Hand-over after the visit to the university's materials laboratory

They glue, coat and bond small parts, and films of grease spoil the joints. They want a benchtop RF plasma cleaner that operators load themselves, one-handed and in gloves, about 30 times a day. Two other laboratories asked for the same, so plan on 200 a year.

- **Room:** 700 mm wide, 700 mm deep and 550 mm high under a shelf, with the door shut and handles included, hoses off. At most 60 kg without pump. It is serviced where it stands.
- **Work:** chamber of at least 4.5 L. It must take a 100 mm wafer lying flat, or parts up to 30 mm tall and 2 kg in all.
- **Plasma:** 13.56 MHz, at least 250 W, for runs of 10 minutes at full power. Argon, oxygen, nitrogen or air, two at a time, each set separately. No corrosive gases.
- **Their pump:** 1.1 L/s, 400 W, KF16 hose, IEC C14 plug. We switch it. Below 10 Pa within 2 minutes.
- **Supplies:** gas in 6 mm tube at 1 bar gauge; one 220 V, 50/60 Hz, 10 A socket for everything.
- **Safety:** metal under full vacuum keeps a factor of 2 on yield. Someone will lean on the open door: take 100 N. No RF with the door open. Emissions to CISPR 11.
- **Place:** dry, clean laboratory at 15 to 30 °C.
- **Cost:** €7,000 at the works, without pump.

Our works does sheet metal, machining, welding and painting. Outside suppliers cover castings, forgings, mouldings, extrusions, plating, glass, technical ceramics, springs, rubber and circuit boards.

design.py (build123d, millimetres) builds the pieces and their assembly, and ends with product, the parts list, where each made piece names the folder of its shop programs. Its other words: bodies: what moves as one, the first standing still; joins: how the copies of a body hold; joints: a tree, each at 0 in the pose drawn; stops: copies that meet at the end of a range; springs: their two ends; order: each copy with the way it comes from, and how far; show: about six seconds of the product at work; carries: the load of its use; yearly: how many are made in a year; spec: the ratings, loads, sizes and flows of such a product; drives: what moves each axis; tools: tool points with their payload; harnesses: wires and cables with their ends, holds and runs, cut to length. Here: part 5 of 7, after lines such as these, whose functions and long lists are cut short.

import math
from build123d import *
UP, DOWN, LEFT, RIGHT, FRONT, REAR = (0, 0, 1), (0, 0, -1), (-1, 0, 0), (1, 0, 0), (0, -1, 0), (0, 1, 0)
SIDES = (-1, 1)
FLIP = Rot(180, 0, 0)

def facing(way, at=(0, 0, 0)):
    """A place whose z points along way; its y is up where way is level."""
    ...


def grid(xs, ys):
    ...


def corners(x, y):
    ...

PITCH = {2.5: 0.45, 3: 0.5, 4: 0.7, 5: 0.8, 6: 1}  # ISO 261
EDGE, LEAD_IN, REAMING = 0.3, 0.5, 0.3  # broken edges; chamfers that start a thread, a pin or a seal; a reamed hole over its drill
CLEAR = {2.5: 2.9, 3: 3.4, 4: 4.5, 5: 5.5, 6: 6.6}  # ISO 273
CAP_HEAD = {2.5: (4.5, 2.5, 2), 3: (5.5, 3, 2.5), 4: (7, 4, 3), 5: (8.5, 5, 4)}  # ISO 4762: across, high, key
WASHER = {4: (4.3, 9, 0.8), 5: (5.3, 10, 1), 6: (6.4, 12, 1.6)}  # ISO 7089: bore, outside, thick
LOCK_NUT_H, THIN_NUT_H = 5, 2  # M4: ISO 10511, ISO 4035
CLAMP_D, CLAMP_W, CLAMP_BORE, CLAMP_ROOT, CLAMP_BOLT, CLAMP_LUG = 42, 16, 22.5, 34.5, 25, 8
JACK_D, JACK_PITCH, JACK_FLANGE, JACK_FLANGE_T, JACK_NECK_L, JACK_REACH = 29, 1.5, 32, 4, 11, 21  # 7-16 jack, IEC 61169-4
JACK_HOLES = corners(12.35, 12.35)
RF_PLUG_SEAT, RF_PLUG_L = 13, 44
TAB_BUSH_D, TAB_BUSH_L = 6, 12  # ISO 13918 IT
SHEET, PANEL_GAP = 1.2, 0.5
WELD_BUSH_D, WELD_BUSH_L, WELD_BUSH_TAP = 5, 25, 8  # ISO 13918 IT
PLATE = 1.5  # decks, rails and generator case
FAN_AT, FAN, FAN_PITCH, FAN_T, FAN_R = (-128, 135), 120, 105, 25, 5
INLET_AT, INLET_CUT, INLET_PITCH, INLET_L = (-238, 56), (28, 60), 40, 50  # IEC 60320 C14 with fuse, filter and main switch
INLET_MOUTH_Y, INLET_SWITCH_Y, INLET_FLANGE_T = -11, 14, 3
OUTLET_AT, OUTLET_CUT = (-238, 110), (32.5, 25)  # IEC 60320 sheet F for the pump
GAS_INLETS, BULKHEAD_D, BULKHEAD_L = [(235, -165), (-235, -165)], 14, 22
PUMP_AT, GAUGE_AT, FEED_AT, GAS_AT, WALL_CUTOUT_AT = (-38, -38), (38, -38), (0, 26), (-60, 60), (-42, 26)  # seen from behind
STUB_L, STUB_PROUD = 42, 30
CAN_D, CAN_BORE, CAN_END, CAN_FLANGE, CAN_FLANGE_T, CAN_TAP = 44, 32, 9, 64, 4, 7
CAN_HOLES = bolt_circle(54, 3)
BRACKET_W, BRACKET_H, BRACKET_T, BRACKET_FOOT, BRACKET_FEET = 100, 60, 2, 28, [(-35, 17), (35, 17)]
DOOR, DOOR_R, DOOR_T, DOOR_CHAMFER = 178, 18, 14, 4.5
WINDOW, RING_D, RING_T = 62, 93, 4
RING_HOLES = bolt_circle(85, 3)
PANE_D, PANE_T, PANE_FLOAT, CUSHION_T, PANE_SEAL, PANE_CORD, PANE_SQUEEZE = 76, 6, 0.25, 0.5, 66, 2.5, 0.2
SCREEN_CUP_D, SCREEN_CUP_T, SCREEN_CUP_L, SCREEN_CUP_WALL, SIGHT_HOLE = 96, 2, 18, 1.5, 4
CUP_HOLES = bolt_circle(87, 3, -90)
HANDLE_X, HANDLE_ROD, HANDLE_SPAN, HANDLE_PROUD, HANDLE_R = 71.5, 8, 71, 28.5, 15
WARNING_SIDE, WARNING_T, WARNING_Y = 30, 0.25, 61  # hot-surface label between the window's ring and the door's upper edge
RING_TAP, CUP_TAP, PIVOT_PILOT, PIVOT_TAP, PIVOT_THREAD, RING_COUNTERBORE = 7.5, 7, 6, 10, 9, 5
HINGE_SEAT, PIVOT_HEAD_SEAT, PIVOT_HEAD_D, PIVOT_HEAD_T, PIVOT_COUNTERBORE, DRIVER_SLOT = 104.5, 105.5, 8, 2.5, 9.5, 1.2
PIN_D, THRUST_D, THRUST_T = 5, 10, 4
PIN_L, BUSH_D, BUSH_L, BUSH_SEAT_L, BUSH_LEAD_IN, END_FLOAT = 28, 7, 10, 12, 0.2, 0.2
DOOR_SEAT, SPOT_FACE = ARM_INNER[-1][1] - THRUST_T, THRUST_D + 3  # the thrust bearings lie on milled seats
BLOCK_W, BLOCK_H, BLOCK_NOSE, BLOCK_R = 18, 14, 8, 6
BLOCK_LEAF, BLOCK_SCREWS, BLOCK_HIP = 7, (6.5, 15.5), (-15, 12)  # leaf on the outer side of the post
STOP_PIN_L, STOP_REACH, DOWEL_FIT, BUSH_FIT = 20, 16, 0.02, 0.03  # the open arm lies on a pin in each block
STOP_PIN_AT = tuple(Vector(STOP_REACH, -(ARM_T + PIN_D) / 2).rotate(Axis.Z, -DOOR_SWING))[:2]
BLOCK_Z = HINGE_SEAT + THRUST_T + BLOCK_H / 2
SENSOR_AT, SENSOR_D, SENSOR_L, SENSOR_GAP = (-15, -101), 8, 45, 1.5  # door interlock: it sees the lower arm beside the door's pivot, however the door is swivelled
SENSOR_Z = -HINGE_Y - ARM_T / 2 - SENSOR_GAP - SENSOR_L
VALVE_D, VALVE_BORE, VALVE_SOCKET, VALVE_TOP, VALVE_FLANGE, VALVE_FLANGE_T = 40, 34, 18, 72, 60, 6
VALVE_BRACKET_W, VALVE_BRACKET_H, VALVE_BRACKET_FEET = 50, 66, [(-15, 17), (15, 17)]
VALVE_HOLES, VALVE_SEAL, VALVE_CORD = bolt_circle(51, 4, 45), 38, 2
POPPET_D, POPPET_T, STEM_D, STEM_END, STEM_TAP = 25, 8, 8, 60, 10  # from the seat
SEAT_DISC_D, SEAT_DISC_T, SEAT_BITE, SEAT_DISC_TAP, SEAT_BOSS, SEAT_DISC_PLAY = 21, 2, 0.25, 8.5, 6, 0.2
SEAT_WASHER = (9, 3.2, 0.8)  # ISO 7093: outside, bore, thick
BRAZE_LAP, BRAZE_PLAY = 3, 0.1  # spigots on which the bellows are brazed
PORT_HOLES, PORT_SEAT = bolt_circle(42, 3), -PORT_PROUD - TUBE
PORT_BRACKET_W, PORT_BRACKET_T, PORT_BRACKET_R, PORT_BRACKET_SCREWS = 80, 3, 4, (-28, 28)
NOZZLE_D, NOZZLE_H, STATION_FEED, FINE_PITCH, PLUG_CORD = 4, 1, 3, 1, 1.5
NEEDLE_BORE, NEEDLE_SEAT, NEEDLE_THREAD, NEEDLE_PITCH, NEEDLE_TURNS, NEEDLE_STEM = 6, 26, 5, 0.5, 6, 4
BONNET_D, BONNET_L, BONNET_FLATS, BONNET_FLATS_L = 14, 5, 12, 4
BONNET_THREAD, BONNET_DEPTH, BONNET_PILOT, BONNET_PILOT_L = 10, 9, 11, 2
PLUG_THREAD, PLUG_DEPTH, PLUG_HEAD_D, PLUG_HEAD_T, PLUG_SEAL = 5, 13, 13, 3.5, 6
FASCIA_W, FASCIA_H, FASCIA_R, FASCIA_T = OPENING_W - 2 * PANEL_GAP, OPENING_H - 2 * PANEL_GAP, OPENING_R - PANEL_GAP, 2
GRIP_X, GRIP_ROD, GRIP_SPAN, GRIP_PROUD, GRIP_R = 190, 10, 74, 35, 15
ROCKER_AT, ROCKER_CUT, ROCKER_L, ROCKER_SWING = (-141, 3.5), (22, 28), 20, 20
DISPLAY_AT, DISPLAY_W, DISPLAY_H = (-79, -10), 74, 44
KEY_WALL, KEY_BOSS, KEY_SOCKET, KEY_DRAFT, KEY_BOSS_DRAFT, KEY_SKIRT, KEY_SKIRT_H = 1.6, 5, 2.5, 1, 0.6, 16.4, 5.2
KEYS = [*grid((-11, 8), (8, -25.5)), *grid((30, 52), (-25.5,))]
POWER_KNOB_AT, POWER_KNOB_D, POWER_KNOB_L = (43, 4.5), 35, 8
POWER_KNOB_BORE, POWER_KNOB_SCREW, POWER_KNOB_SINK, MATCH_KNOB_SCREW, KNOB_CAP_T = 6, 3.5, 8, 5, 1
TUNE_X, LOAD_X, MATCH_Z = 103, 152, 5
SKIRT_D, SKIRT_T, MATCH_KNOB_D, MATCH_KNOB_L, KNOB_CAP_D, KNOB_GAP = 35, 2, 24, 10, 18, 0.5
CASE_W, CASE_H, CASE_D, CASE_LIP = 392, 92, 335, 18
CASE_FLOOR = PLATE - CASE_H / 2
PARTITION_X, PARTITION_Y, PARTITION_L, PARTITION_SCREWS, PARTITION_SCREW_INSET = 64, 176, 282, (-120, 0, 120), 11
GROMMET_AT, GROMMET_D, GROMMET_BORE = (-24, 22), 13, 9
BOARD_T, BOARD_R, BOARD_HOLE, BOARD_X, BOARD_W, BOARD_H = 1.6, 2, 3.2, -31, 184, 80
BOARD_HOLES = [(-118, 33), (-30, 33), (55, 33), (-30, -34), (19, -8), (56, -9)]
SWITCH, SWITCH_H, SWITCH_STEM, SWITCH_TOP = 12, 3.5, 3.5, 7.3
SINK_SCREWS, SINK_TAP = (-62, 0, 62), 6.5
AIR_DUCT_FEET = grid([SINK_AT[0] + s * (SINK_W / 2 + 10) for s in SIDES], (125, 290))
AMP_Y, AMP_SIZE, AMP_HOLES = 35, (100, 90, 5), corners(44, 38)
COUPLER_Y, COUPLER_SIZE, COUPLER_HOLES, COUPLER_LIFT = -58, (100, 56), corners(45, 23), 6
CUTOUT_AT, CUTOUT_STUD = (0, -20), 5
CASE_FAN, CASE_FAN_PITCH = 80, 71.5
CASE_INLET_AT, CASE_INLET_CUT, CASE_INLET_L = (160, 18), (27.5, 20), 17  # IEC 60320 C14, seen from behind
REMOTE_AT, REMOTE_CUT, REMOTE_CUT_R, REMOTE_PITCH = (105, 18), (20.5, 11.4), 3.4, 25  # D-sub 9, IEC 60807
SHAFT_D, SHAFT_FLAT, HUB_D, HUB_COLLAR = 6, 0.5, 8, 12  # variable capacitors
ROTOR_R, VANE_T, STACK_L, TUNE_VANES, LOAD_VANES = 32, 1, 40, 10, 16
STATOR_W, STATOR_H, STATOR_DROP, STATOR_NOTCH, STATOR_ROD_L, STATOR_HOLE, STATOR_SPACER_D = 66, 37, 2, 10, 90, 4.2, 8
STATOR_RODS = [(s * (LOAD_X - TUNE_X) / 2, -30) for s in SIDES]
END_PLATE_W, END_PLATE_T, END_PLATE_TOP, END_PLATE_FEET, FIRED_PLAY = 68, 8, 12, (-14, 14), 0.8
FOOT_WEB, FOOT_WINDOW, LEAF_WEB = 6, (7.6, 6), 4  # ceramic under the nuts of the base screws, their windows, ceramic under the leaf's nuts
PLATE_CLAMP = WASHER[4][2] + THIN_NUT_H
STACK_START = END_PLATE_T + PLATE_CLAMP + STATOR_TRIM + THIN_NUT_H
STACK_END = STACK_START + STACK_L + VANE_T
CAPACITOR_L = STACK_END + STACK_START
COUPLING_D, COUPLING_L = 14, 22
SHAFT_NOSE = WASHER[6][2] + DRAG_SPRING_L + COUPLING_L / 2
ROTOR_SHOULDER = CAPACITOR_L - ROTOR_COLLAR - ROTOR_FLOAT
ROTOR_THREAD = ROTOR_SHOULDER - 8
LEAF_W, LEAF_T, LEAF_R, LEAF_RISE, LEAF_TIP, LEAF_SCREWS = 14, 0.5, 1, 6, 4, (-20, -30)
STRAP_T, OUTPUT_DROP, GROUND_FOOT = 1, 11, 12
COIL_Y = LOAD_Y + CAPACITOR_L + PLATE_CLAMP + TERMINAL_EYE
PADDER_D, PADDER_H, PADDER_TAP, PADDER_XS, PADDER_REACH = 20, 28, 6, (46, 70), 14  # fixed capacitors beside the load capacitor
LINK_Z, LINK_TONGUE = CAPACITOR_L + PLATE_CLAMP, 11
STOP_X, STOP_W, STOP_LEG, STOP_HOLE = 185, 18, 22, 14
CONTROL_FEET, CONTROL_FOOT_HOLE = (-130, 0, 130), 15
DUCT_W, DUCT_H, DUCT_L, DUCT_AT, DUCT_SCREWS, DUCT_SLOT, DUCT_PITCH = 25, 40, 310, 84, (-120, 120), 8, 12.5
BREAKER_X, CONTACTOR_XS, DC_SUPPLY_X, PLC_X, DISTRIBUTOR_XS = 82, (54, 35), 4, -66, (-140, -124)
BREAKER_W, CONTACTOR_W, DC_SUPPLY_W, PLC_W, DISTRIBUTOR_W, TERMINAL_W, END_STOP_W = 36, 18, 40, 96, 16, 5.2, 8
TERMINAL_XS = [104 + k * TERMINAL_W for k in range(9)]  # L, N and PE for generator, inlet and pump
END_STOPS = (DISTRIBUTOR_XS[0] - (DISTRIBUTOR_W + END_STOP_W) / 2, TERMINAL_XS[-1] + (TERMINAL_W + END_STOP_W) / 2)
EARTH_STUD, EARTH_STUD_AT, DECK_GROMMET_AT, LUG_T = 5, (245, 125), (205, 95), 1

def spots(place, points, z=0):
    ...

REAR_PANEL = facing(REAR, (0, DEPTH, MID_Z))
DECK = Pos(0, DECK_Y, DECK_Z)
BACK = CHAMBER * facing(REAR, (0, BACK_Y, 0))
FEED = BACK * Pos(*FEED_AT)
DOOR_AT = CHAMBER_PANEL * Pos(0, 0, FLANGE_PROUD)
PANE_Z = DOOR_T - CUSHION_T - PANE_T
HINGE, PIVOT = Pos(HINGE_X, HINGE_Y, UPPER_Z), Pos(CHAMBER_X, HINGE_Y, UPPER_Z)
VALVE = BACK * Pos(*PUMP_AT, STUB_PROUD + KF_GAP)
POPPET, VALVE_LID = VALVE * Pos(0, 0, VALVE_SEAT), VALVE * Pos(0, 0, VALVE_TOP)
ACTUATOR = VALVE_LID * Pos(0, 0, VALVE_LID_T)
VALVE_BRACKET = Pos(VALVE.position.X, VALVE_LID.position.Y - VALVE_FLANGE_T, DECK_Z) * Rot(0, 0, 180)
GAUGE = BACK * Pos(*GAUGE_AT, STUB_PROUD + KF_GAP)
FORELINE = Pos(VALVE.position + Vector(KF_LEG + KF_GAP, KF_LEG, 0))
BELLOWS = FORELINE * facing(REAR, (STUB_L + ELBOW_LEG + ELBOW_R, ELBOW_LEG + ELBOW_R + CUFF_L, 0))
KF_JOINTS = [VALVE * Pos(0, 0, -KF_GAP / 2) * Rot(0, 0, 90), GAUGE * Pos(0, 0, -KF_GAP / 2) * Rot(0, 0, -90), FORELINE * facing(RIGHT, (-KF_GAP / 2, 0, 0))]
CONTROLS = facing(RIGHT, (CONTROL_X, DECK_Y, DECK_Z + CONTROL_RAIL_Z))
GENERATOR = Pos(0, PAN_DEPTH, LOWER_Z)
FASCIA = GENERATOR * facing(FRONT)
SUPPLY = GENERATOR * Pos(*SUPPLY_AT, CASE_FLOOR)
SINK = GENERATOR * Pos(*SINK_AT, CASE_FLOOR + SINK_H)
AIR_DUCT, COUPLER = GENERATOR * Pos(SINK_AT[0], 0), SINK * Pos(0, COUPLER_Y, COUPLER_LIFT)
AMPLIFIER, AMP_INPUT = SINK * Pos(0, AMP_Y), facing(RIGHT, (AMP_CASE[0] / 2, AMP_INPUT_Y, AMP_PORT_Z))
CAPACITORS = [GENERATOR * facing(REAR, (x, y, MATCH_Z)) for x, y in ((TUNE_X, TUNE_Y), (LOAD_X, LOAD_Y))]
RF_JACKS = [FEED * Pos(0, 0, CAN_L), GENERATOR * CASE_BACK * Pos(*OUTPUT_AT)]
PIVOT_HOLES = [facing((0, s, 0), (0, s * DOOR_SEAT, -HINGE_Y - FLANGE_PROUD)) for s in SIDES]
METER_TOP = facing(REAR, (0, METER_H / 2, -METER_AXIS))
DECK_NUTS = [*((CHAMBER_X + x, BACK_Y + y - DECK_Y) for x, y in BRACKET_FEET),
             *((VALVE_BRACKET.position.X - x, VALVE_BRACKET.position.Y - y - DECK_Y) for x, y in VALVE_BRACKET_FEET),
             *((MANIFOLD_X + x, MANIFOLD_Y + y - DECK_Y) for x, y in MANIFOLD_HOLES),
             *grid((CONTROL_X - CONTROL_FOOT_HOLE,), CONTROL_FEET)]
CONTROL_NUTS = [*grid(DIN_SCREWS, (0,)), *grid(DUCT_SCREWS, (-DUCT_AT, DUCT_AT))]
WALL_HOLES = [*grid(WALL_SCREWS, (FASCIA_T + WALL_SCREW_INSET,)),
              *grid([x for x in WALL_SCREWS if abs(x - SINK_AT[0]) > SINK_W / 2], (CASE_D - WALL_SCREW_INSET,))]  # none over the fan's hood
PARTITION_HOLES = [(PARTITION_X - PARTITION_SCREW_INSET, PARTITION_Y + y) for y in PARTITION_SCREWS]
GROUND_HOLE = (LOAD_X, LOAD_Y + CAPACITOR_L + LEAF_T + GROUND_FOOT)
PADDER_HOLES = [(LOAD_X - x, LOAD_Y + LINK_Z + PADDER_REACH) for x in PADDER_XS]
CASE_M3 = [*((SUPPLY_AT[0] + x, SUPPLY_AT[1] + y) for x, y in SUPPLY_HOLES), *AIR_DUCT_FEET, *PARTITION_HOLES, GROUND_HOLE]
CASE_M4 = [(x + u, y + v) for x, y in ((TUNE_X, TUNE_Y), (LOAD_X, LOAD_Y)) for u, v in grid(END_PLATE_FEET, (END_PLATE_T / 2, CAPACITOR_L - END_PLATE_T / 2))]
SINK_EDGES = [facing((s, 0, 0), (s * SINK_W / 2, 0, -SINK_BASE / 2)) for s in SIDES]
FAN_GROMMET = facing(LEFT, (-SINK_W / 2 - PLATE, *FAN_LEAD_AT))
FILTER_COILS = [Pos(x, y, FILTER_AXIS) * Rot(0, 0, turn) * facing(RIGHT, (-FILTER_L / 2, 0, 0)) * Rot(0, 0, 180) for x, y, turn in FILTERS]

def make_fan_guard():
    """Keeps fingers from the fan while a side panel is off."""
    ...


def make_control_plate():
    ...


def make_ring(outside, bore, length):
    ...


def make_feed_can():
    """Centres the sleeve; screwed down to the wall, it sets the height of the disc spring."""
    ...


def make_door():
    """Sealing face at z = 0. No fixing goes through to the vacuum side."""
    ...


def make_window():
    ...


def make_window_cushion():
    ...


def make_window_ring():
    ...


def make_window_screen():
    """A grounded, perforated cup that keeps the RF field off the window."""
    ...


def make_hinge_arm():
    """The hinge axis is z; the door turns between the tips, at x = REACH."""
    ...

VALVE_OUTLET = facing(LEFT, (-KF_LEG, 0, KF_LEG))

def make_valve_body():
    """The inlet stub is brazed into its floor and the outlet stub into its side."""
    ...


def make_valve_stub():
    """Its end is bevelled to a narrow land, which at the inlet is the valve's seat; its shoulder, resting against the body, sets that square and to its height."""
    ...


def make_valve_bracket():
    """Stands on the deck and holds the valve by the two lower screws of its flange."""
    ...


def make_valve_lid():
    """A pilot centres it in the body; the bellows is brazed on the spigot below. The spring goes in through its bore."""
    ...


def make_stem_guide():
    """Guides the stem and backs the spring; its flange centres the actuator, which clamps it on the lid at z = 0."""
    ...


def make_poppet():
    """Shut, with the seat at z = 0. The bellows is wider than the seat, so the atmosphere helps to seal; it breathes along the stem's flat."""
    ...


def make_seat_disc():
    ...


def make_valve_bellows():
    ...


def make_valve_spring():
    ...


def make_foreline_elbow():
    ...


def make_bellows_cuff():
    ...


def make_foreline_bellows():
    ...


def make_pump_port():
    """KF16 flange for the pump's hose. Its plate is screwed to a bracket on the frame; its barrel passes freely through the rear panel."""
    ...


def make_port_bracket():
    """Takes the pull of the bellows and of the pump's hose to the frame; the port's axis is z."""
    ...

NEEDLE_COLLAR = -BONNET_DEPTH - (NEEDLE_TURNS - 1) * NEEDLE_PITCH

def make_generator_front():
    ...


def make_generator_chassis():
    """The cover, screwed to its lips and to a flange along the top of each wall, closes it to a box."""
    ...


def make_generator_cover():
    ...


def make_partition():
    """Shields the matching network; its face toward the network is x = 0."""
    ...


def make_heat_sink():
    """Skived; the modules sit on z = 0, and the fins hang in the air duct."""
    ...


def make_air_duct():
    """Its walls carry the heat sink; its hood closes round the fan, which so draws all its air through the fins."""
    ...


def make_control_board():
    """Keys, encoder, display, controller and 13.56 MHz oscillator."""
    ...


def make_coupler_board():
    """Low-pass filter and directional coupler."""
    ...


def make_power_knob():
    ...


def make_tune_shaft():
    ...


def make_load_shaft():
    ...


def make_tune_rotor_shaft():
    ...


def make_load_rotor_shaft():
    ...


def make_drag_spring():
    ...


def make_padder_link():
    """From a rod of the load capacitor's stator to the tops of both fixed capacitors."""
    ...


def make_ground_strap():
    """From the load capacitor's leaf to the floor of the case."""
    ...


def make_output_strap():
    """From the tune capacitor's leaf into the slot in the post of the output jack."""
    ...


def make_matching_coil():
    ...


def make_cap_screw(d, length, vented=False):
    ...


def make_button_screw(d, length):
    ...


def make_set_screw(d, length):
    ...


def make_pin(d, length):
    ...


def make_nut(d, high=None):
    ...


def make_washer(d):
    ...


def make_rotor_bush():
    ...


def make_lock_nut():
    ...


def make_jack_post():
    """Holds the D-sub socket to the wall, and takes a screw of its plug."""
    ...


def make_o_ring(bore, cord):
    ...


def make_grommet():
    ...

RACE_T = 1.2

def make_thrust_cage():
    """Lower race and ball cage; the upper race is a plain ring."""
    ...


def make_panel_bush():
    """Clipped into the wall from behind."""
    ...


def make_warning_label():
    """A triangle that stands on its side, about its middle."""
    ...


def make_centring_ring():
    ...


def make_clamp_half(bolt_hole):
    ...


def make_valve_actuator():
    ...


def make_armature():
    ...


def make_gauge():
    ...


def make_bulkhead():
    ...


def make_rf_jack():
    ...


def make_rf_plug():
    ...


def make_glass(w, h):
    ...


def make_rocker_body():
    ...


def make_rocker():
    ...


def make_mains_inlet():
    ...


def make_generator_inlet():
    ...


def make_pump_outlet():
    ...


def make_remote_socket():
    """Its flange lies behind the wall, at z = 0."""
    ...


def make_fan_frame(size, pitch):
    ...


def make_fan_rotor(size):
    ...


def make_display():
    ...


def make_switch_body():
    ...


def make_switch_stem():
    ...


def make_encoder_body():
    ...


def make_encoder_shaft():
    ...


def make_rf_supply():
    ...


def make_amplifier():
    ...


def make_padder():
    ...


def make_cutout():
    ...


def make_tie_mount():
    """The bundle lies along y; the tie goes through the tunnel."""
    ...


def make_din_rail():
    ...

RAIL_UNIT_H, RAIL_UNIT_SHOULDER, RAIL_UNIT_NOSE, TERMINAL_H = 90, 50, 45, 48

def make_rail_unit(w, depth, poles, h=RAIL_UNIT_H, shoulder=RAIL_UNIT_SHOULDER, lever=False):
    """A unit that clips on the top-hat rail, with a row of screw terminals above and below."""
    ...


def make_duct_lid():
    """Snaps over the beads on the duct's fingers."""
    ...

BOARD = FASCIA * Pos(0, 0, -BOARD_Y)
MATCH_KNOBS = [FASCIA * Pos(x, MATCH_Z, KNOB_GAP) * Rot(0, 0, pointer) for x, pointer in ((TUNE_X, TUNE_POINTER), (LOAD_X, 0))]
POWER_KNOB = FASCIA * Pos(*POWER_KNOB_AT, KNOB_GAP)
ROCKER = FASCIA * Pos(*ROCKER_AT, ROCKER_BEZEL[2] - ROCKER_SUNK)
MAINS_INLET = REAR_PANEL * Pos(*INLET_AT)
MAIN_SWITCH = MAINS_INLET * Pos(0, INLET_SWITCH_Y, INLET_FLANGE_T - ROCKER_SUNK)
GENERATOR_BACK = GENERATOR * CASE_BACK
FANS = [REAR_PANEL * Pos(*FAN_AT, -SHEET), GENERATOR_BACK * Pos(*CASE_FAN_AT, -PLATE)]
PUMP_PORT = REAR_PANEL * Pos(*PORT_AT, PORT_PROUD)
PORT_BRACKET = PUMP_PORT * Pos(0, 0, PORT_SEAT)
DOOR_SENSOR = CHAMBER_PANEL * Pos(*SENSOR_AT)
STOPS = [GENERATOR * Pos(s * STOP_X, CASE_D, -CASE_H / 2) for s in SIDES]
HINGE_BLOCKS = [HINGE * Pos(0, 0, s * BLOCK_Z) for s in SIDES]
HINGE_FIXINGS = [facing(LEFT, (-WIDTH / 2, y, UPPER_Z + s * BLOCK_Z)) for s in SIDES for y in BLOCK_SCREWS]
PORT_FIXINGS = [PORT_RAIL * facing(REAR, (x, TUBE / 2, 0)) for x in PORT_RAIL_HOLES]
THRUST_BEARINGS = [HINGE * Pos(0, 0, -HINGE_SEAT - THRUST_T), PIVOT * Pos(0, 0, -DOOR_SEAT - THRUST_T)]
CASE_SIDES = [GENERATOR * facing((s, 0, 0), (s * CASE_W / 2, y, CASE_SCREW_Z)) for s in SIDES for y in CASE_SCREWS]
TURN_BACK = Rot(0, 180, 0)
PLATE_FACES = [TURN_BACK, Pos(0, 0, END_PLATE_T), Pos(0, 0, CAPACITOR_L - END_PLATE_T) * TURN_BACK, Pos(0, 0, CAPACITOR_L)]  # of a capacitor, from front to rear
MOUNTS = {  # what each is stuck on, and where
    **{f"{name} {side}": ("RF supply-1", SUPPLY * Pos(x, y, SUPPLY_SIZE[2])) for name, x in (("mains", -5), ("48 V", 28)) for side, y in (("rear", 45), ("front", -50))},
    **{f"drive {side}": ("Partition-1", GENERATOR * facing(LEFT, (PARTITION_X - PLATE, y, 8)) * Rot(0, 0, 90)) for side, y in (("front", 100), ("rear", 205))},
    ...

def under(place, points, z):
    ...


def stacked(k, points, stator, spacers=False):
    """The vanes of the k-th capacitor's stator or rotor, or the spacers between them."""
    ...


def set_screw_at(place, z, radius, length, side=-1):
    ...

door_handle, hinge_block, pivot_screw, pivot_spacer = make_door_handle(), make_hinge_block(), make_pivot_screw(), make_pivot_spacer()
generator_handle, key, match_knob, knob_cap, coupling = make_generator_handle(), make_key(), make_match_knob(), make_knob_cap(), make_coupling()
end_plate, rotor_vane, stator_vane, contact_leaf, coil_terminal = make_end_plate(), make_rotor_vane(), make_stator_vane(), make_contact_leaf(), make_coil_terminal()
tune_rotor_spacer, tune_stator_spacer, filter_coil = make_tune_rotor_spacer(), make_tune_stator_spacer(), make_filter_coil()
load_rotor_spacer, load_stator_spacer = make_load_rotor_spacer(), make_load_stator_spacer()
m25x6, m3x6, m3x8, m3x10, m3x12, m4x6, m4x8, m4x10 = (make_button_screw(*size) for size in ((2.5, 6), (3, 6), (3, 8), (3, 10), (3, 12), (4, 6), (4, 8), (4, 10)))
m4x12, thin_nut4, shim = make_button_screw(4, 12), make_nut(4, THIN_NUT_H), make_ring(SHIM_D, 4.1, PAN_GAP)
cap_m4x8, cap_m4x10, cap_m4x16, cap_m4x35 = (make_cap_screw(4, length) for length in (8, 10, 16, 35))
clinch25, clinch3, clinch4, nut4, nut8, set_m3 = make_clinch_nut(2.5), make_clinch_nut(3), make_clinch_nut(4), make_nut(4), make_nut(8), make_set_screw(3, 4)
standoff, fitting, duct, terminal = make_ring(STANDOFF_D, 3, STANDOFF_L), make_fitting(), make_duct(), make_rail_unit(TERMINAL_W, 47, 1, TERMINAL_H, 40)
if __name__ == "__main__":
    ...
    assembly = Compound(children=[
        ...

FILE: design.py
        FEED * make_feed_can(),  # Feedthrough can-1
        *[place * cap_m4x10 for place in spots(FEED, CAN_HOLES, CAN_FLANGE_T)],  # Can screw
        *[place * make_rf_jack() for place in RF_JACKS],  # RF jack
        *[place * m3x10 for jack in RF_JACKS for place in spots(jack, JACK_HOLES, JACK_FLANGE_T)],  # Jack screw
        *[place * Pos(0, 0, RF_PLUG_SEAT) * make_rf_plug() for place in RF_JACKS],  # RF plug
        BACK * Pos(*WALL_CUTOUT_AT) * make_cutout(),  # Chamber cut-out-1

        VALVE * make_valve_body(),  # Valve body-1
        *[VALVE * port * make_valve_stub() for port in (FLIP, VALVE_OUTLET)],  # Valve stub
        VALVE_LID * Pos(0, 0, -VALVE_CORD / 4) * make_o_ring(VALVE_SEAL, VALVE_CORD),  # Valve O-ring-1
        VALVE_LID * make_valve_lid(),  # Valve lid-1
        *[place * make_cap_screw(4, 20) for place in under(VALVE_LID, VALVE_HOLES[:2], -VALVE_FLANGE_T)],  # Valve screw
        VALVE_BRACKET * make_valve_bracket(),  # Valve bracket-1
        *[place * make_cap_screw(4, 25) for place in under(VALVE_LID, VALVE_HOLES[2:], -VALVE_FLANGE_T - BRACKET_T)],  # Lower valve screw
        *[place * cap_m4x8 for place in spots(VALVE_BRACKET, VALVE_BRACKET_FEET, BRACKET_T)],  # Valve bracket screw
        POPPET * make_poppet(),  # Poppet-1
        POPPET * Pos(0, 0, -SEAT_BITE) * make_seat_disc(),  # Seat disc-1
        POPPET * FLIP * make_ring(*SEAT_WASHER),  # Seat washer-1
        POPPET * Pos(0, 0, -SEAT_WASHER[2]) * FLIP * make_cap_screw(3, 8, vented=True),  # Seat screw-1
        POPPET * Pos(0, 0, POPPET_T) * make_valve_bellows(),  # Valve bellows-1
        POPPET * Pos(0, 0, POPPET_T + BRAZE_LAP) * make_valve_spring(),  # Valve spring-1
        ACTUATOR * make_stem_guide(),  # Stem guide-1

        ACTUATOR * make_valve_actuator(),  # Valve actuator-1
        POPPET * Pos(0, 0, STEM_END) * make_armature(),  # Armature-1
        GAUGE * make_gauge(),  # Pirani gauge-1
        *[place * make_centring_ring() for place in KF_JOINTS],  # Centring ring
        *[place * make_o_ring(18, 5) for place in KF_JOINTS],  # KF O-ring
        *[place * make_clamp_half(CLEAR[4]) for place in KF_JOINTS],  # Clamp cap
        *[place * Rot(0, 0, 180) * make_clamp_half(4) for place in KF_JOINTS],  # Clamp saddle
        *[place * facing(REAR, (s * CLAMP_BOLT, CLAMP_LUG, 0)) * cap_m4x16 for place in KF_JOINTS for s in SIDES],  # Clamp screw
        FORELINE * Pos(STUB_L, 0) * make_foreline_elbow(),  # Foreline elbow-1
        BELLOWS * FLIP * make_bellows_cuff(),  # Bellows cuff-1
        BELLOWS * make_foreline_bellows(),  # Foreline bellows-1
        PUMP_PORT * make_pump_port(),  # Pump port-1
        PORT_BRACKET * make_port_bracket(),  # Port bracket-1
        *[place * m4x8 for place in spots(PORT_BRACKET, PORT_HOLES, PORT_BRACKET_T)],  # Port screw
        *[place * Pos(0, 0, PORT_BRACKET_T) * m4x12 for place in PORT_FIXINGS],  # Port bracket screw

        DOOR_AT * make_door(),  # Door-1
        DOOR_AT * Pos(0, 0, PANE_Z - (0.5 - PANE_SQUEEZE) * PANE_CORD) * make_o_ring(PANE_SEAL, PANE_CORD),  # Window O-ring-1
        DOOR_AT * Pos(0, 0, PANE_Z) * make_window(),  # Window-1
        DOOR_AT * Pos(0, 0, DOOR_T - CUSHION_T) * make_window_cushion(),  # Window cushion-1
        DOOR_AT * Pos(0, 0, DOOR_T) * make_window_ring(),  # Window ring-1
        *[place * make_cap_screw(2.5, 8) for place in spots(DOOR_AT, RING_HOLES, DOOR_T + RING_T - CAP_HEAD[2.5][1])],  # Ring screw
        DOOR_AT * make_window_screen(),  # Window screen-1
        *[place * make_cap_screw(3, 8, vented=True) for place in under(DOOR_AT, CUP_HOLES, -SCREEN_CUP_T)],  # Window screen screw
        *[DOOR_AT * Pos(s * HANDLE_X, 0, DOOR_T) * door_handle for s in SIDES],  # Door handle
        DOOR_AT * Pos(0, WARNING_Y, DOOR_T) * make_warning_label(),  # Warning label-1
        HINGE * make_hinge_arm(),  # Hinge arm-1
        *[place * hinge_block for place in HINGE_BLOCKS],  # Hinge block
        *[place * Pos(0, 0, BLOCK_LEAF) * make_button_screw(4, 16) for place in HINGE_FIXINGS],  # Hinge screw
        *[HINGE * Pos(*STOP_PIN_AT) * end * Pos(0, 0, BLOCK_Z + BLOCK_H / 2 - STOP_PIN_L) * make_pin(PIN_D, STOP_PIN_L) for end in (FLIP, Pos())],  # Stop pin
        *[HINGE * end * Pos(0, 0, BLOCK_Z + BLOCK_H / 2 - PIN_L) * make_pin(PIN_D, PIN_L) for end in (FLIP, Pos())],  # Hinge pin
        *[place * facing(LEFT, (-PIN_D / 2 - 6, 0, 0)) * make_set_screw(3, 6) for place in HINGE_BLOCKS],  # Pin screw
        *[axis * end * Pos(0, 0, seat - BUSH_L) * make_ring(BUSH_D + BUSH_FIT, PIN_D + 0.04, BUSH_L)
          for axis, seat in ((HINGE, HINGE_SEAT), (PIVOT, PIVOT_HEAD_SEAT)) for end in (FLIP, Pos())],  # Arm bush
        *[place * make_thrust_cage() for place in THRUST_BEARINGS],  # Thrust cage
        *[place * Pos(0, 0, THRUST_T - RACE_T) * make_ring(THRUST_D, PIN_D + 0.1, RACE_T) for place in THRUST_BEARINGS],  # Thrust race
        *[place * pivot_spacer for place in (HINGE * Pos(0, 0, HINGE_SEAT), PIVOT * Pos(0, 0, DOOR_SEAT))],  # Pivot spacer
        *[PIVOT * end * Pos(0, 0, DOOR_SEAT - PIVOT_PILOT) * pivot_screw for end in (FLIP, Pos())],  # Pivot screw
        DOOR_SENSOR * Pos(0, 0, SENSOR_Z) * make_pin(SENSOR_D, SENSOR_L),  # Door sensor-1
        *[DOOR_SENSOR * seat * nut8 for seat in (Pos(), Pos(0, 0, -SHEET) * FLIP)],  # Sensor nut

        CONTROLS * make_control_plate(),  # Control plate-1
        *[place * m4x8 for place in spots(DECK, DECK_NUTS[-len(CONTROL_FEET):], PLATE)],  # Control plate screw
        *[place * clinch4 for place in under(CONTROLS, CONTROL_NUTS, -PLATE)],  # Control plate nut
        CONTROLS * make_din_rail(),  # DIN rail-1
        *[place * m4x6 for place in spots(CONTROLS, CONTROL_NUTS[:2], 1) + spots(CONTROLS, CONTROL_NUTS[2:], PLATE)],  # Mounting screw
        *[CONTROLS * Pos(0, s * DUCT_AT) * duct for s in SIDES],  # Wiring duct
        *[CONTROLS * Pos(0, s * DUCT_AT, DUCT_H) * make_duct_lid() for s in SIDES],  # Duct lid
        CONTROLS * Pos(BREAKER_X, 0) * make_rail_unit(BREAKER_W, 72, 2, lever=True),  # Breaker-1
        *[CONTROLS * Pos(x, 0) * make_rail_unit(CONTACTOR_W, 68, 3) for x in CONTACTOR_XS],  # Contactor
        CONTROLS * Pos(DC_SUPPLY_X, 0) * make_rail_unit(DC_SUPPLY_W, 100, 6),  # Control supply-1
        CONTROLS * Pos(PLC_X, 0) * make_rail_unit(PLC_W, 78, 16),  # PLC-1
        *[CONTROLS * Pos(x, 0) * make_rail_unit(DISTRIBUTOR_W, 54, 4) for x in DISTRIBUTOR_XS],  # Distributor
        *[CONTROLS * Pos(x, 0) * terminal for k, x in enumerate(TERMINAL_XS) if k % 3 < 2],  # Terminal
        *[CONTROLS * Pos(x, 0) * terminal for x in TERMINAL_XS[2::3]],  # Earth terminal
        *[CONTROLS * Pos(x, 0) * make_rail_unit(END_STOP_W, 35, 0, TERMINAL_H, 25) for x in END_STOPS],  # End stop

        FANS[0] * make_fan_frame(FAN, FAN_PITCH),  # Cabinet fan-1
        FANS[0] * make_fan_rotor(FAN),  # Cabinet fan rotor-1
        FANS[0] * Pos(0, 0, -FAN_T) * make_fan_guard(),  # Fan guard-1
        FANS[1] * make_fan_frame(CASE_FAN, CASE_FAN_PITCH),  # Generator fan-1
        FANS[1] * make_fan_rotor(CASE_FAN),  # Generator fan rotor-1
        *[place * cap_m4x35 for fan, p, t in zip(FANS, (FAN_PITCH, CASE_FAN_PITCH), (SHEET, PLATE)) for place in spots(fan, corners(p / 2, p / 2), t)],  # Fan screw
        *[place * make_lock_nut() for fan, p, t in zip(FANS, (FAN_PITCH, CASE_FAN_PITCH), (SHEET, 0)) for place in under(fan, corners(p / 2, p / 2), -FAN_T - t)],  # Fan nut
        MAINS_INLET * make_mains_inlet(),  # Mains inlet-1
        MAIN_SWITCH * Rot(-ROCKER_SWING / 2, 0, 0) * make_rocker(),  # Main switch rocker-1
        *[MAINS_INLET * Pos(s * INLET_PITCH / 2, 0, INLET_FLANGE_T) * m3x8 for s in SIDES],  # Inlet screw
        *[MAINS_INLET * Pos(s * INLET_PITCH / 2, 0, -SHEET) * FLIP * clinch3 for s in SIDES],  # Inlet nut
        REAR_PANEL * Pos(*OUTLET_AT) * make_pump_outlet(),  # Pump outlet-1
        *[place * make_bulkhead() for place in spots(REAR_PANEL, GAS_INLETS)],  # Gas inlet
        *[place * make_nut(BULKHEAD_D) for place in under(REAR_PANEL, GAS_INLETS, -SHEET)],  # Gas inlet nut

        GENERATOR * make_generator_chassis(),  # Generator chassis-1
        GENERATOR * make_generator_cover(),  # Generator cover-1
        FASCIA * make_generator_front(),  # Generator front-1
        *[FASCIA * Pos(s * GRIP_X, 0) * generator_handle for s in SIDES],  # Generator handle
        *[place * cap_m4x10 for place in under(FASCIA, corners(GRIP_X, GRIP_SPAN / 2), -FASCIA_T - PLATE)],  # Handle screw
        *[place * Pos(0, 0, -2 * PLATE) * FLIP * clinch3 for place in CASE_SIDES],  # Case nut
        *[place * clinch3 for place in under(RF_JACKS[1], JACK_HOLES, -PLATE)],  # Case nut
        *[place * clinch3 for place in under(GENERATOR, WALL_HOLES, CASE_H / 2 - 2 * PLATE)],  # Wall nut
        *[place * facing(FRONT, (0, -PLATE, STOP_HOLE)) * clinch4 for place in STOPS],  # Stop nut
        *[place * m3x6 for place in CASE_SIDES + spots(GENERATOR, PARTITION_HOLES + WALL_HOLES, CASE_H / 2)],  # Cover screw
        *[place * m3x6 for place in under(GENERATOR, CASE_M3, -CASE_H / 2)],  # Chassis screw
        *[place * m4x12 for place in under(GENERATOR, CASE_M4, -CASE_H / 2)],  # Base screw
        *[place * Rot(0, 0, 90) * nut4 for place in spots(GENERATOR, CASE_M4, CASE_FLOOR + FOOT_WEB)],  # Base nut
        GENERATOR * Pos(PARTITION_X, PARTITION_Y) * make_partition(),  # Partition-1
        *[place * clinch3 for place in spots(GENERATOR, PARTITION_HOLES, CASE_FLOOR + PLATE) + under(GENERATOR, PARTITION_HOLES, -CASE_FLOOR - PLATE)],  # Partition nut
        GENERATOR * facing(RIGHT, (PARTITION_X, PARTITION_Y, 0)) * Pos(*GROMMET_AT) * make_grommet(),  # Grommet-1
        DECK * Pos(*DECK_GROMMET_AT) * make_grommet(),  # Grommet-2
        AIR_DUCT * FAN_GROMMET * make_grommet(),  # Grommet-3
        *[place * make_tie_mount() for _, place in MOUNTS.values()],  # Tie mount
        SUPPLY * make_rf_supply(),  # RF supply-1
        AIR_DUCT * make_air_duct(),  # Air duct-1
        *[place * clinch3 for place in spots(GENERATOR, AIR_DUCT_FEET, CASE_FLOOR + PLATE)],  # Air duct nut
        SINK * make_heat_sink(),  # Heat sink-1
        *[place * m3x6 for edge in SINK_EDGES for place in spots(SINK * edge, grid(SINK_SCREWS, (0,)), PLATE)],  # Heat sink screw
        AMPLIFIER * make_amplifier(),  # Amplifier-1
        *[place * m3x10 for place in spots(AMPLIFIER, AMP_HOLES, AMP_SIZE[2])],  # Amplifier screw
        SINK * Pos(*CUTOUT_AT) * make_cutout(),  # Thermal cut-out-1
        COUPLER * make_coupler_board(),  # Coupler board-1
        *[COUPLER * place * filter_coil for place in FILTER_COILS],  # Filter coil
        *[place * make_ring(6, BOARD_HOLE, COUPLER_LIFT) for place in spots(COUPLER, COUPLER_HOLES, -COUPLER_LIFT)],  # Board spacer
        *[place * m3x12 for place in spots(COUPLER, COUPLER_HOLES, BOARD_T)],  # Coupler board screw
        GENERATOR_BACK * Pos(*CASE_INLET_AT) * make_generator_inlet(),  # Generator inlet-1
        GENERATOR_BACK * Pos(*REMOTE_AT, -PLATE) * make_remote_socket(),  # Remote socket-1
        *[GENERATOR_BACK * Pos(*REMOTE_AT) * Pos(s * REMOTE_PITCH / 2, 0) * make_jack_post() for s in SIDES],  # Jack post

        BOARD * Pos(BOARD_X, 0, -BOARD_T) * make_control_board(),  # Control board-1
        *[place * standoff for place in under(FASCIA, BOARD_HOLES, -FASCIA_T)],  # Board standoff
        *[place * m3x6 for place in under(BOARD, BOARD_HOLES, -BOARD_T)],  # Board screw
        FASCIA * Pos(*DISPLAY_AT) * make_display(),  # Display-1
        FASCIA * Pos(*DISPLAY_AT) * make_glass(DISPLAY_W - 3, DISPLAY_H - 3),  # Display glass-1
        *[place * make_switch_body() for place in spots(BOARD, KEYS)],  # Key switch
        *[place * make_switch_stem() for place in spots(BOARD, KEYS)],  # Key stem
        *[place * key for place in spots(BOARD, KEYS, SWITCH_TOP - KEY_SOCKET)],  # Key
        BOARD * Pos(*POWER_KNOB_AT) * make_encoder_body(),  # Encoder-1
        BOARD * Pos(*POWER_KNOB_AT) * make_encoder_shaft(),  # Encoder shaft-1
        POWER_KNOB * make_power_knob(),  # Power knob-1
        set_screw_at(POWER_KNOB, POWER_KNOB_SCREW, SHAFT_D / 2 - SHAFT_FLAT, 4) * set_m3,  # Power knob screw-1
        FASCIA * Pos(*ROCKER_AT) * make_rocker_body(),  # Rocker switch-1
        ROCKER * Rot(-ROCKER_SWING / 2, 0, 0) * make_rocker(),  # Rocker-1

        *[place * match_knob for place in MATCH_KNOBS],  # Match knob
        *[place * Pos(0, 0, MATCH_KNOB_L - KNOB_CAP_T) * knob_cap for place in MATCH_KNOBS],  # Knob cap
        *[set_screw_at(place, MATCH_KNOB_SCREW, SHAFT_D / 2 - SHAFT_FLAT, 4) * set_m3 for place in MATCH_KNOBS],  # Match knob screw
        *[place * Pos(0, 0, -KNOB_GAP) * make_panel_bush() for place in MATCH_KNOBS],  # Panel bush
        CAPACITORS[0] * Pos(0, 0, -SHAFT_NOSE) * TURN_BACK * make_tune_shaft(),  # Tune shaft-1
        CAPACITORS[1] * Pos(0, 0, -SHAFT_NOSE) * TURN_BACK * make_load_shaft(),  # Load shaft-1
        *[place * Pos(0, 0, -SHAFT_NOSE) * coupling for place in CAPACITORS],  # Coupling
        *[set_screw_at(place, s * COUPLING_L / 4 - SHAFT_NOSE, SHAFT_D / 2 - SHAFT_FLAT, 4, 1) * set_m3 for place in CAPACITORS for s in SIDES],  # Coupling screw
        *[place * FLIP * make_washer(6) for place in CAPACITORS],  # Friction washer
        *[place * FLIP * Pos(0, 0, WASHER[6][2]) * make_drag_spring() for place in CAPACITORS],  # Drag spring
        *[place * Pos(0, 0, z) * end_plate for place in CAPACITORS for z in (0, CAPACITOR_L - END_PLATE_T)],  # End plate
        *[place * face * make_rotor_bush() for place in CAPACITORS for face in PLATE_FACES[1:3]],  # Rotor bush
        CAPACITORS[0] * make_tune_rotor_shaft(),  # Tune rotor shaft-1
        CAPACITORS[1] * make_load_rotor_shaft(),  # Load rotor shaft-1
        *[place * rotor_vane for k in (0, 1) for place in stacked(k, [(0, 0)], stator=False)],  # Rotor vane
        *[place * tune_rotor_spacer for place in stacked(0, [(0, 0)], stator=False, spacers=True)],  # Tune rotor spacer
        *[place * load_rotor_spacer for place in stacked(1, [(0, 0)], stator=False, spacers=True)],  # Load rotor spacer
        *[stacked(k, [(0, 0)], stator=False)[-1] * Pos(0, 0, VANE_T) * nut8 for k in (0, 1)],  # Rotor nut
        *[place * stator_vane for k in (0, 1) for place in stacked(k, [(0, 0)], stator=True)],  # Stator vane
        *[place * tune_stator_spacer for place in stacked(0, STATOR_RODS, stator=True, spacers=True)],  # Tune stator spacer
        *[place * load_stator_spacer for place in stacked(1, STATOR_RODS, stator=True, spacers=True)],  # Load stator spacer
        *[spot * make_pin(4, -STATOR_ROD_L) for place in CAPACITORS for spot in spots(place, STATOR_RODS, (CAPACITOR_L + STATOR_ROD_L) / 2)],  # Stator rod
        *[spot * thin_nut4 for place in CAPACITORS for z in (STACK_START - THIN_NUT_H, STACK_END) for spot in spots(place, STATOR_RODS, z)],  # Stator nut
        *[spot * make_washer(4) for place in CAPACITORS for face in PLATE_FACES for spot in spots(place * face, STATOR_RODS)],  # Plate washer
        *[spot * thin_nut4 for place in CAPACITORS for face in PLATE_FACES for spot in spots(place * face, STATOR_RODS, WASHER[4][2])],  # Plate nut
        *[place * Pos(0, 0, CAPACITOR_L) * contact_leaf for place in CAPACITORS],  # Contact leaf
        CAPACITORS[0] * Pos(0, 0, CAPACITOR_L + LEAF_T) * make_output_strap(),  # Output strap-1
        CAPACITORS[1] * Pos(0, 0, CAPACITOR_L + LEAF_T) * make_ground_strap(),  # Ground strap-1
        GENERATOR * Pos(*GROUND_HOLE, CASE_FLOOR + STRAP_T) * make_nut(3),  # Ground nut-1
        *[spot * m3x10 for place in CAPACITORS for spot in spots(place, grid((0,), LEAF_SCREWS), CAPACITOR_L + LEAF_T + STRAP_T)],  # Leaf screw
        *[spot * make_nut(3) for place in CAPACITORS for spot in under(place, grid((0,), LEAF_SCREWS), CAPACITOR_L - LEAF_WEB)],  # Leaf nut
        CAPACITORS[1] * Pos(0, 0, LINK_Z) * make_padder_link(),  # Padder link-1
        CAPACITORS[1] * Pos(*STATOR_RODS[1], LINK_Z + STRAP_T) * nut4,  # Link nut-1
        *[place * make_padder() for place in spots(GENERATOR, PADDER_HOLES, CASE_FLOOR)],  # Padder
        *[place * m4x6 for place in spots(GENERATOR, PADDER_HOLES, CASE_FLOOR + PADDER_H + STRAP_T) + under(GENERATOR, PADDER_HOLES, -CASE_H / 2)],  # Padder screw
        CAPACITORS[0] * Pos(*STATOR_RODS[0], -PLATE_CLAMP) * TURN_BACK * coil_terminal,  # Coil terminal-1
        CAPACITORS[1] * Pos(*STATOR_RODS[0], CAPACITOR_L + PLATE_CLAMP) * coil_terminal,  # Coil terminal-2
        GENERATOR * facing(REAR, (LOAD_X, COIL_Y, MATCH_Z)) * Rot(0, 0, 180) * make_matching_coil(),  # Matching coil-1
    ])


# The product

BLUE, GREY, DARK_GREY, BLACK_NICKEL = "#323c8a paint", "#cfcfcf paint", "#58585a paint", "#38383a nickel"
STEEL, SHEET_STEEL, GALVANISED, STAINLESS = "mild steel S235", "steel DC01", "galvanised steel DX51D", "stainless steel 304"
ALUMINIUM, SHEET_ALUMINIUM, BRASS = "aluminium 6061-T6", "aluminium 5052-H32", "brass C360"
A2 = {"material": STAINLESS, "finish": "stainless steel"}
RF_BRASS = {"material": "brass", "finish": "brass"}  # steel fasteners would run hot in the RF current


def made(material, finish, *names, **more):
    return {name: {"folder": name.lower().replace(" ", "_"), "material": material, "finish": finish, **more} for name in names}


def bought(what, *names, **more):
    return {name: {"bought": what, **more} for name in names}


def unit(what, *parts):
    """The parts of one bought unit, each as (name, material, finish, grams, threads...)."""
    return {name: {"bought": what, "material": material, "finish": finish, "grams": grams, **({"threads": threads} if threads else {})}
            for name, material, finish, grams, *threads in parts}


def thread(male, d, z0, z1, pitch=None, place=Pos()):
    return {"male": male, "d": d, "pitch": pitch or PITCH[d], "from": point(place, z=z0), "to": point(place, z=z1)}


def point(place, x=0, y=0, z=0):
    return [round(v, 3) for v in (place * Pos(x, y, z)).position]


def one(*names):
    return [f"{name}-1" for name in names]


def some(name, *numbers):
    return [f"{name}-{k}" for k in numbers]


def run(name, first, last):
    return some(name, *range(first, last + 1))


def share(name, count, k):
    """The copies that go with the k-th of several like modules."""
    return run(name, count * (k - 1) + 1, count * k)


def joined(how, host, copies):
    return [[copy, host, how] for copy in copies]


def put(copies, way=None, travel=40):
    return {"put": [copies] if isinstance(copies, str) else copies, **({"from": way, "travel": travel} if way else {})}


def in_turn(copies, way, travel=40):
    return [put(copy, way, travel) for copy in copies]


def led(copies, *path):
    return {**put(copies), "path": path}


def group(name, *steps):
    return {"group": name, "steps": steps}


def joint(name, kind, place, axis, on="frame", **more):
    return {"name": name, "type": kind, "on": on, "moves": name, "at": point(place), "axis": axis, **more}


PIECES = {
    **made(STEEL, BLUE, "Base rail", "Base side rail", "Hinge post", "Post", "Cross rail", "Top side rail", "Upright", "Post cap", "Corner tab", "Deck bearer", "Port rail"),
    **made(SHEET_STEEL, BLUE, "Top panel", "Floor"),
    **made(SHEET_STEEL, GREY, "Side panel", "Rear panel", "Lower panel", "Chamber panel", "Screen panel"),
    **made(SHEET_STEEL, DARK_GREY, "Reveal"),
    **made(GALVANISED, "zinc steel", "Deck", "Control plate", "Generator rail", "Generator stop", "Screen strap", "Meter strap", "Chamber bracket", "Fan guard",
           "Valve bracket", "Port bracket"),
    **made(STAINLESS, "stainless steel", "Chamber flange", "Chamber shell", "Chamber back", "Port stub", "Gas tube", "Tube stay", "Hanger", "Tray rail",
           "Valve body", "Valve stub", "Valve lid", "Poppet", "Valve bellows", "Foreline elbow", "Bellows cuff", "Foreline bellows", "Pump port",
           "Window ring", "Hinge arm", "Hinge block", "Drag spring"),
    **made("spring steel", "steel", "Valve spring"),
    **made("rubber FKM", "black rubber", "Seat disc"),
    **made(STAINLESS, "polished stainless steel", "Door handle", "Generator handle"),
    **made("stainless steel 303", "stainless steel", "Pivot screw", threads=[thread(True, 4, 0, -PIVOT_THREAD)]),
    **made("stainless steel 303", "stainless steel", "Needle", threads=[thread(True, NEEDLE_THREAD, BONNET_L, NEEDLE_COLLAR, NEEDLE_PITCH)]),
    **made("stainless steel 303", "stainless steel", "Flowmeter plug", threads=[thread(True, PLUG_THREAD, 0, -PLUG_DEPTH)]),
    **made(ALUMINIUM, "brushed aluminium", "Door", threads=[thread(False, 4, -PIVOT_PILOT, -PIVOT_PILOT - PIVOT_TAP, place=place) for place in PIVOT_HOLES]),
    **made(ALUMINIUM, "aluminium", "Window screen", "Electrode", "Feedthrough can", "Manifold", "Knob cap", "Tune rotor spacer", "Tune stator spacer"),
    **made(ALUMINIUM, "#262628 anodised", "Flow knob", "Power knob", "Match knob"),
    **made("aluminium 6063-T6", "aluminium", "Heat sink"),
    **made(SHEET_ALUMINIUM, "aluminium", "Tray", "Generator chassis", "Generator cover", "Partition", "Air duct", "Rotor vane", "Stator vane",
           "Load rotor spacer", "Load stator spacer"),
    **made(SHEET_ALUMINIUM, "#101010 anodised", "Generator front"),
    **made("borosilicate glass 3.3", "clear", "Window"),
    **made("ceramic Al2O3", "white ceramic", "Insulator", "Electrode pillar", "Feedthrough sleeve", "Feedthrough collar"),
    **made("ceramic steatite", "white ceramic", "End plate"),
    **made("PTFE", "white plastic", "Window cushion"),
    **made("PCTFE", "white plastic", "Seat bush"),
    **made("acetal (POM)", "white plastic", "Key"),
    **made("acrylic", "#4a4c50 clear", "Flowmeter block", threads=[thread(False, PLUG_THREAD, 0, -PLUG_DEPTH - 1, place=METER_TOP)]),
    **made(BRASS, BLACK_NICKEL, "Port insert"),
    **made(BRASS, BLACK_NICKEL, "Needle seat", threads=[thread(False, BONNET_THREAD, -BONNET_PILOT_L - LEAD_IN, -BONNET_DEPTH - 1, FINE_PITCH)]),

    **made(BRASS, BLACK_NICKEL, "Bonnet", threads=[thread(True, BONNET_THREAD, -BONNET_PILOT_L, -BONNET_DEPTH, FINE_PITCH), thread(False, NEEDLE_THREAD, BONNET_L, -BONNET_DEPTH, NEEDLE_PITCH)]),
    **made(BRASS, "brass", "Tune rotor shaft", "Load rotor shaft", threads=[thread(True, HUB_D, ROTOR_SHOULDER, ROTOR_THREAD, FINE_PITCH)]),
    **made(BRASS, "brass", "Coupling", "Coil terminal"),
    **made("phosphor bronze", "nickel", "Pivot spacer"),
    **made("phosphor bronze", "bronze", "Stem guide"),
    **made("copper", "nickel", "Feedthrough rod"),
    **made("copper", "silver", "Matching coil", "Filter coil", "Output strap", "Ground strap", "Padder link"),
    **made("phosphor bronze", "bronze", "Contact leaf", flexible=True),
    **made("pultruded GRP", "#cfd2a8 plastic", "Tune shaft", "Load shaft"),
    **made("FR4", "green plastic", "Control board", "Coupler board"),

    **bought("ISO7380 M2.5x6", "Ear screw", finish="blackened steel"),
    **bought("ISO7380 M3x6", "Cover screw", "Chassis screw", "Board screw", "Heat sink screw", "Reveal screw"),
    **bought("ISO7380 M3x8", "Inlet screw", "Panel screw"),
    **bought("ISO7380 M3x10", "Leaf screw", **RF_BRASS),
    **bought("ISO7380 M3x10", "Amplifier screw", "Jack screw"),
    **bought("ISO7380 M3x12", "Coupler board screw"),
    **bought("ISO7380 M4x6", "Rail screw", "Deck screw", "Mounting screw"),
    **bought("ISO7380 M4x6", "Padder screw", **RF_BRASS),
    **bought("ISO7380 M4x8", "Stop screw", "Strap screw", "Port screw", "Control plate screw"),
    **bought("ISO7380 M4x10", "Meter screw"),
    **bought("ISO7380 M4x12", "Lid screw", "Front screw", "Port bracket screw", "Base screw"),
    **bought("ISO7380 M4x16", "Hinge screw", **A2),
    **bought("ISO4762 M2.5x8", "Ring screw", finish="blackened steel"),
    **bought("ISO4762 M4x8", "Bracket screw", "Valve bracket screw"),
    **bought("ISO4762 M4x10", "Can screw", "Handle screw", **A2),
    **bought("ISO4762 M4x16", "Clamp screw", **A2),
    **bought("ISO4762 M4x20", "Valve screw", **A2),
    **bought("ISO4762 M4x25", "Lower valve screw", **A2),
    **bought("ISO4762 M4x35", "Manifold screw", "Fan screw"),
    **bought("ISO4762 M5x10", "Flange screw"),
    **bought("ISO4026 M3x4", "Flow knob screw", "Power knob screw", "Match knob screw", "Coupling screw"),
    **bought("ISO4026 M3x6", "Pin screw", **A2),
    **bought("ISO4032 M3", "Ground nut", "Leaf nut", **RF_BRASS),
    **bought("ISO10511 M4", "Fan nut"),
    **bought("ISO4032 M4", "Base nut", "Link nut", **RF_BRASS),
    **bought("ISO4035 M4", "Stator nut", "Plate nut", **RF_BRASS),
    **bought("ISO4032 M5", "Earth nut"),
    **bought("ISO4035 M8x1", "Sensor nut"),
    **bought("ISO4035 M8x1", "Rotor nut", **RF_BRASS),
    **bought("ISO7089 M4", "Plate washer", **RF_BRASS),
    **bought("ISO7089 M6", "Friction washer", **RF_BRASS),
    **bought("ISO2338 3x6", "Tray stop", **A2),
    **bought("ROD M4x90", "Stator rod", **RF_BRASS),
    **bought("CLINCH M2.5", "Ear nut"),
    **bought("CLINCH M3", "Inlet nut", "Case nut", "Wall nut", "Partition nut", "Air duct nut"),
    **bought("CLINCH M4", "Floor nut", "Rail nut", "Deck nut", "Control plate nut", "Stop nut"),
    **bought("STANDOFF M3x12", "Board standoff"),
    **bought("STUD M5x16", "Earth stud"),
    **{name: {"bought": f"ORING {size}", "material": "rubber FKM"} for name, size in (
        ("Window O-ring", "66x2.5"), ("Sleeve O-ring", "20x2"), ("Rod O-ring", "5.5x1.5"), ("KF O-ring", "18x5"), ("Plug O-ring", "6x1.5"),
        ("Valve O-ring", "38x2"), ("Solenoid O-ring", "12x1.5"), ("Needle O-ring", "3.5x1.5"), ("Seat O-ring", "11.5x1.5"), ("Insert O-ring", "11.5x1.5"))},
    **unit("O-ring 178 x 4, FKM, 60 Shore A", ("Door O-ring", "rubber FKM", "black rubber", 13)),
    **unit("vented socket screw M4 x 35, stainless", ("Hanger screw", STAINLESS, "stainless steel", 4, thread(True, 4, 0, -35))),
    **unit("vented socket screw M4 x 8, stainless", ("Electrode screw", STAINLESS, "stainless steel", 2, thread(True, 4, 0, -8))),
    **bought("vented socket screw M3 x 8, stainless", "Window screen screw", "Seat screw", **A2, grams=1, threads=[thread(True, 3, 0, -8)]),
    **unit("wide washer M3, ISO 7093, stainless", ("Seat washer", STAINLESS, "stainless steel", 0.35)),
    **bought("shim washers 4 x 8, DIN 988, packed to suit", "Lid shim", "Front shim", material="steel", finish="steel", grams=0.3),
    **unit("disc spring 31.5 x 16.3 x 0.8, DIN 2093 C, stainless", ("Disc spring", "stainless spring steel 301", "stainless steel", 3.6)),
    **unit("flanged bush 6 x 8 x 8, sintered bronze", ("Rotor bush", "sintered bronze", "bronze", 1.6)),
    **unit("toothed lock washer M5, DIN 6798 A", ("Earth washer", "spring steel", "zinc steel", 0.3)),
    **unit("weld bush M3, 6 x 12, ISO 13918 IT", ("Tab standoff", STEEL, "steel", 2.4, thread(False, 3, TAB_BUSH_L, TAB_BUSH_L - WELD_BUSH_TAP))),
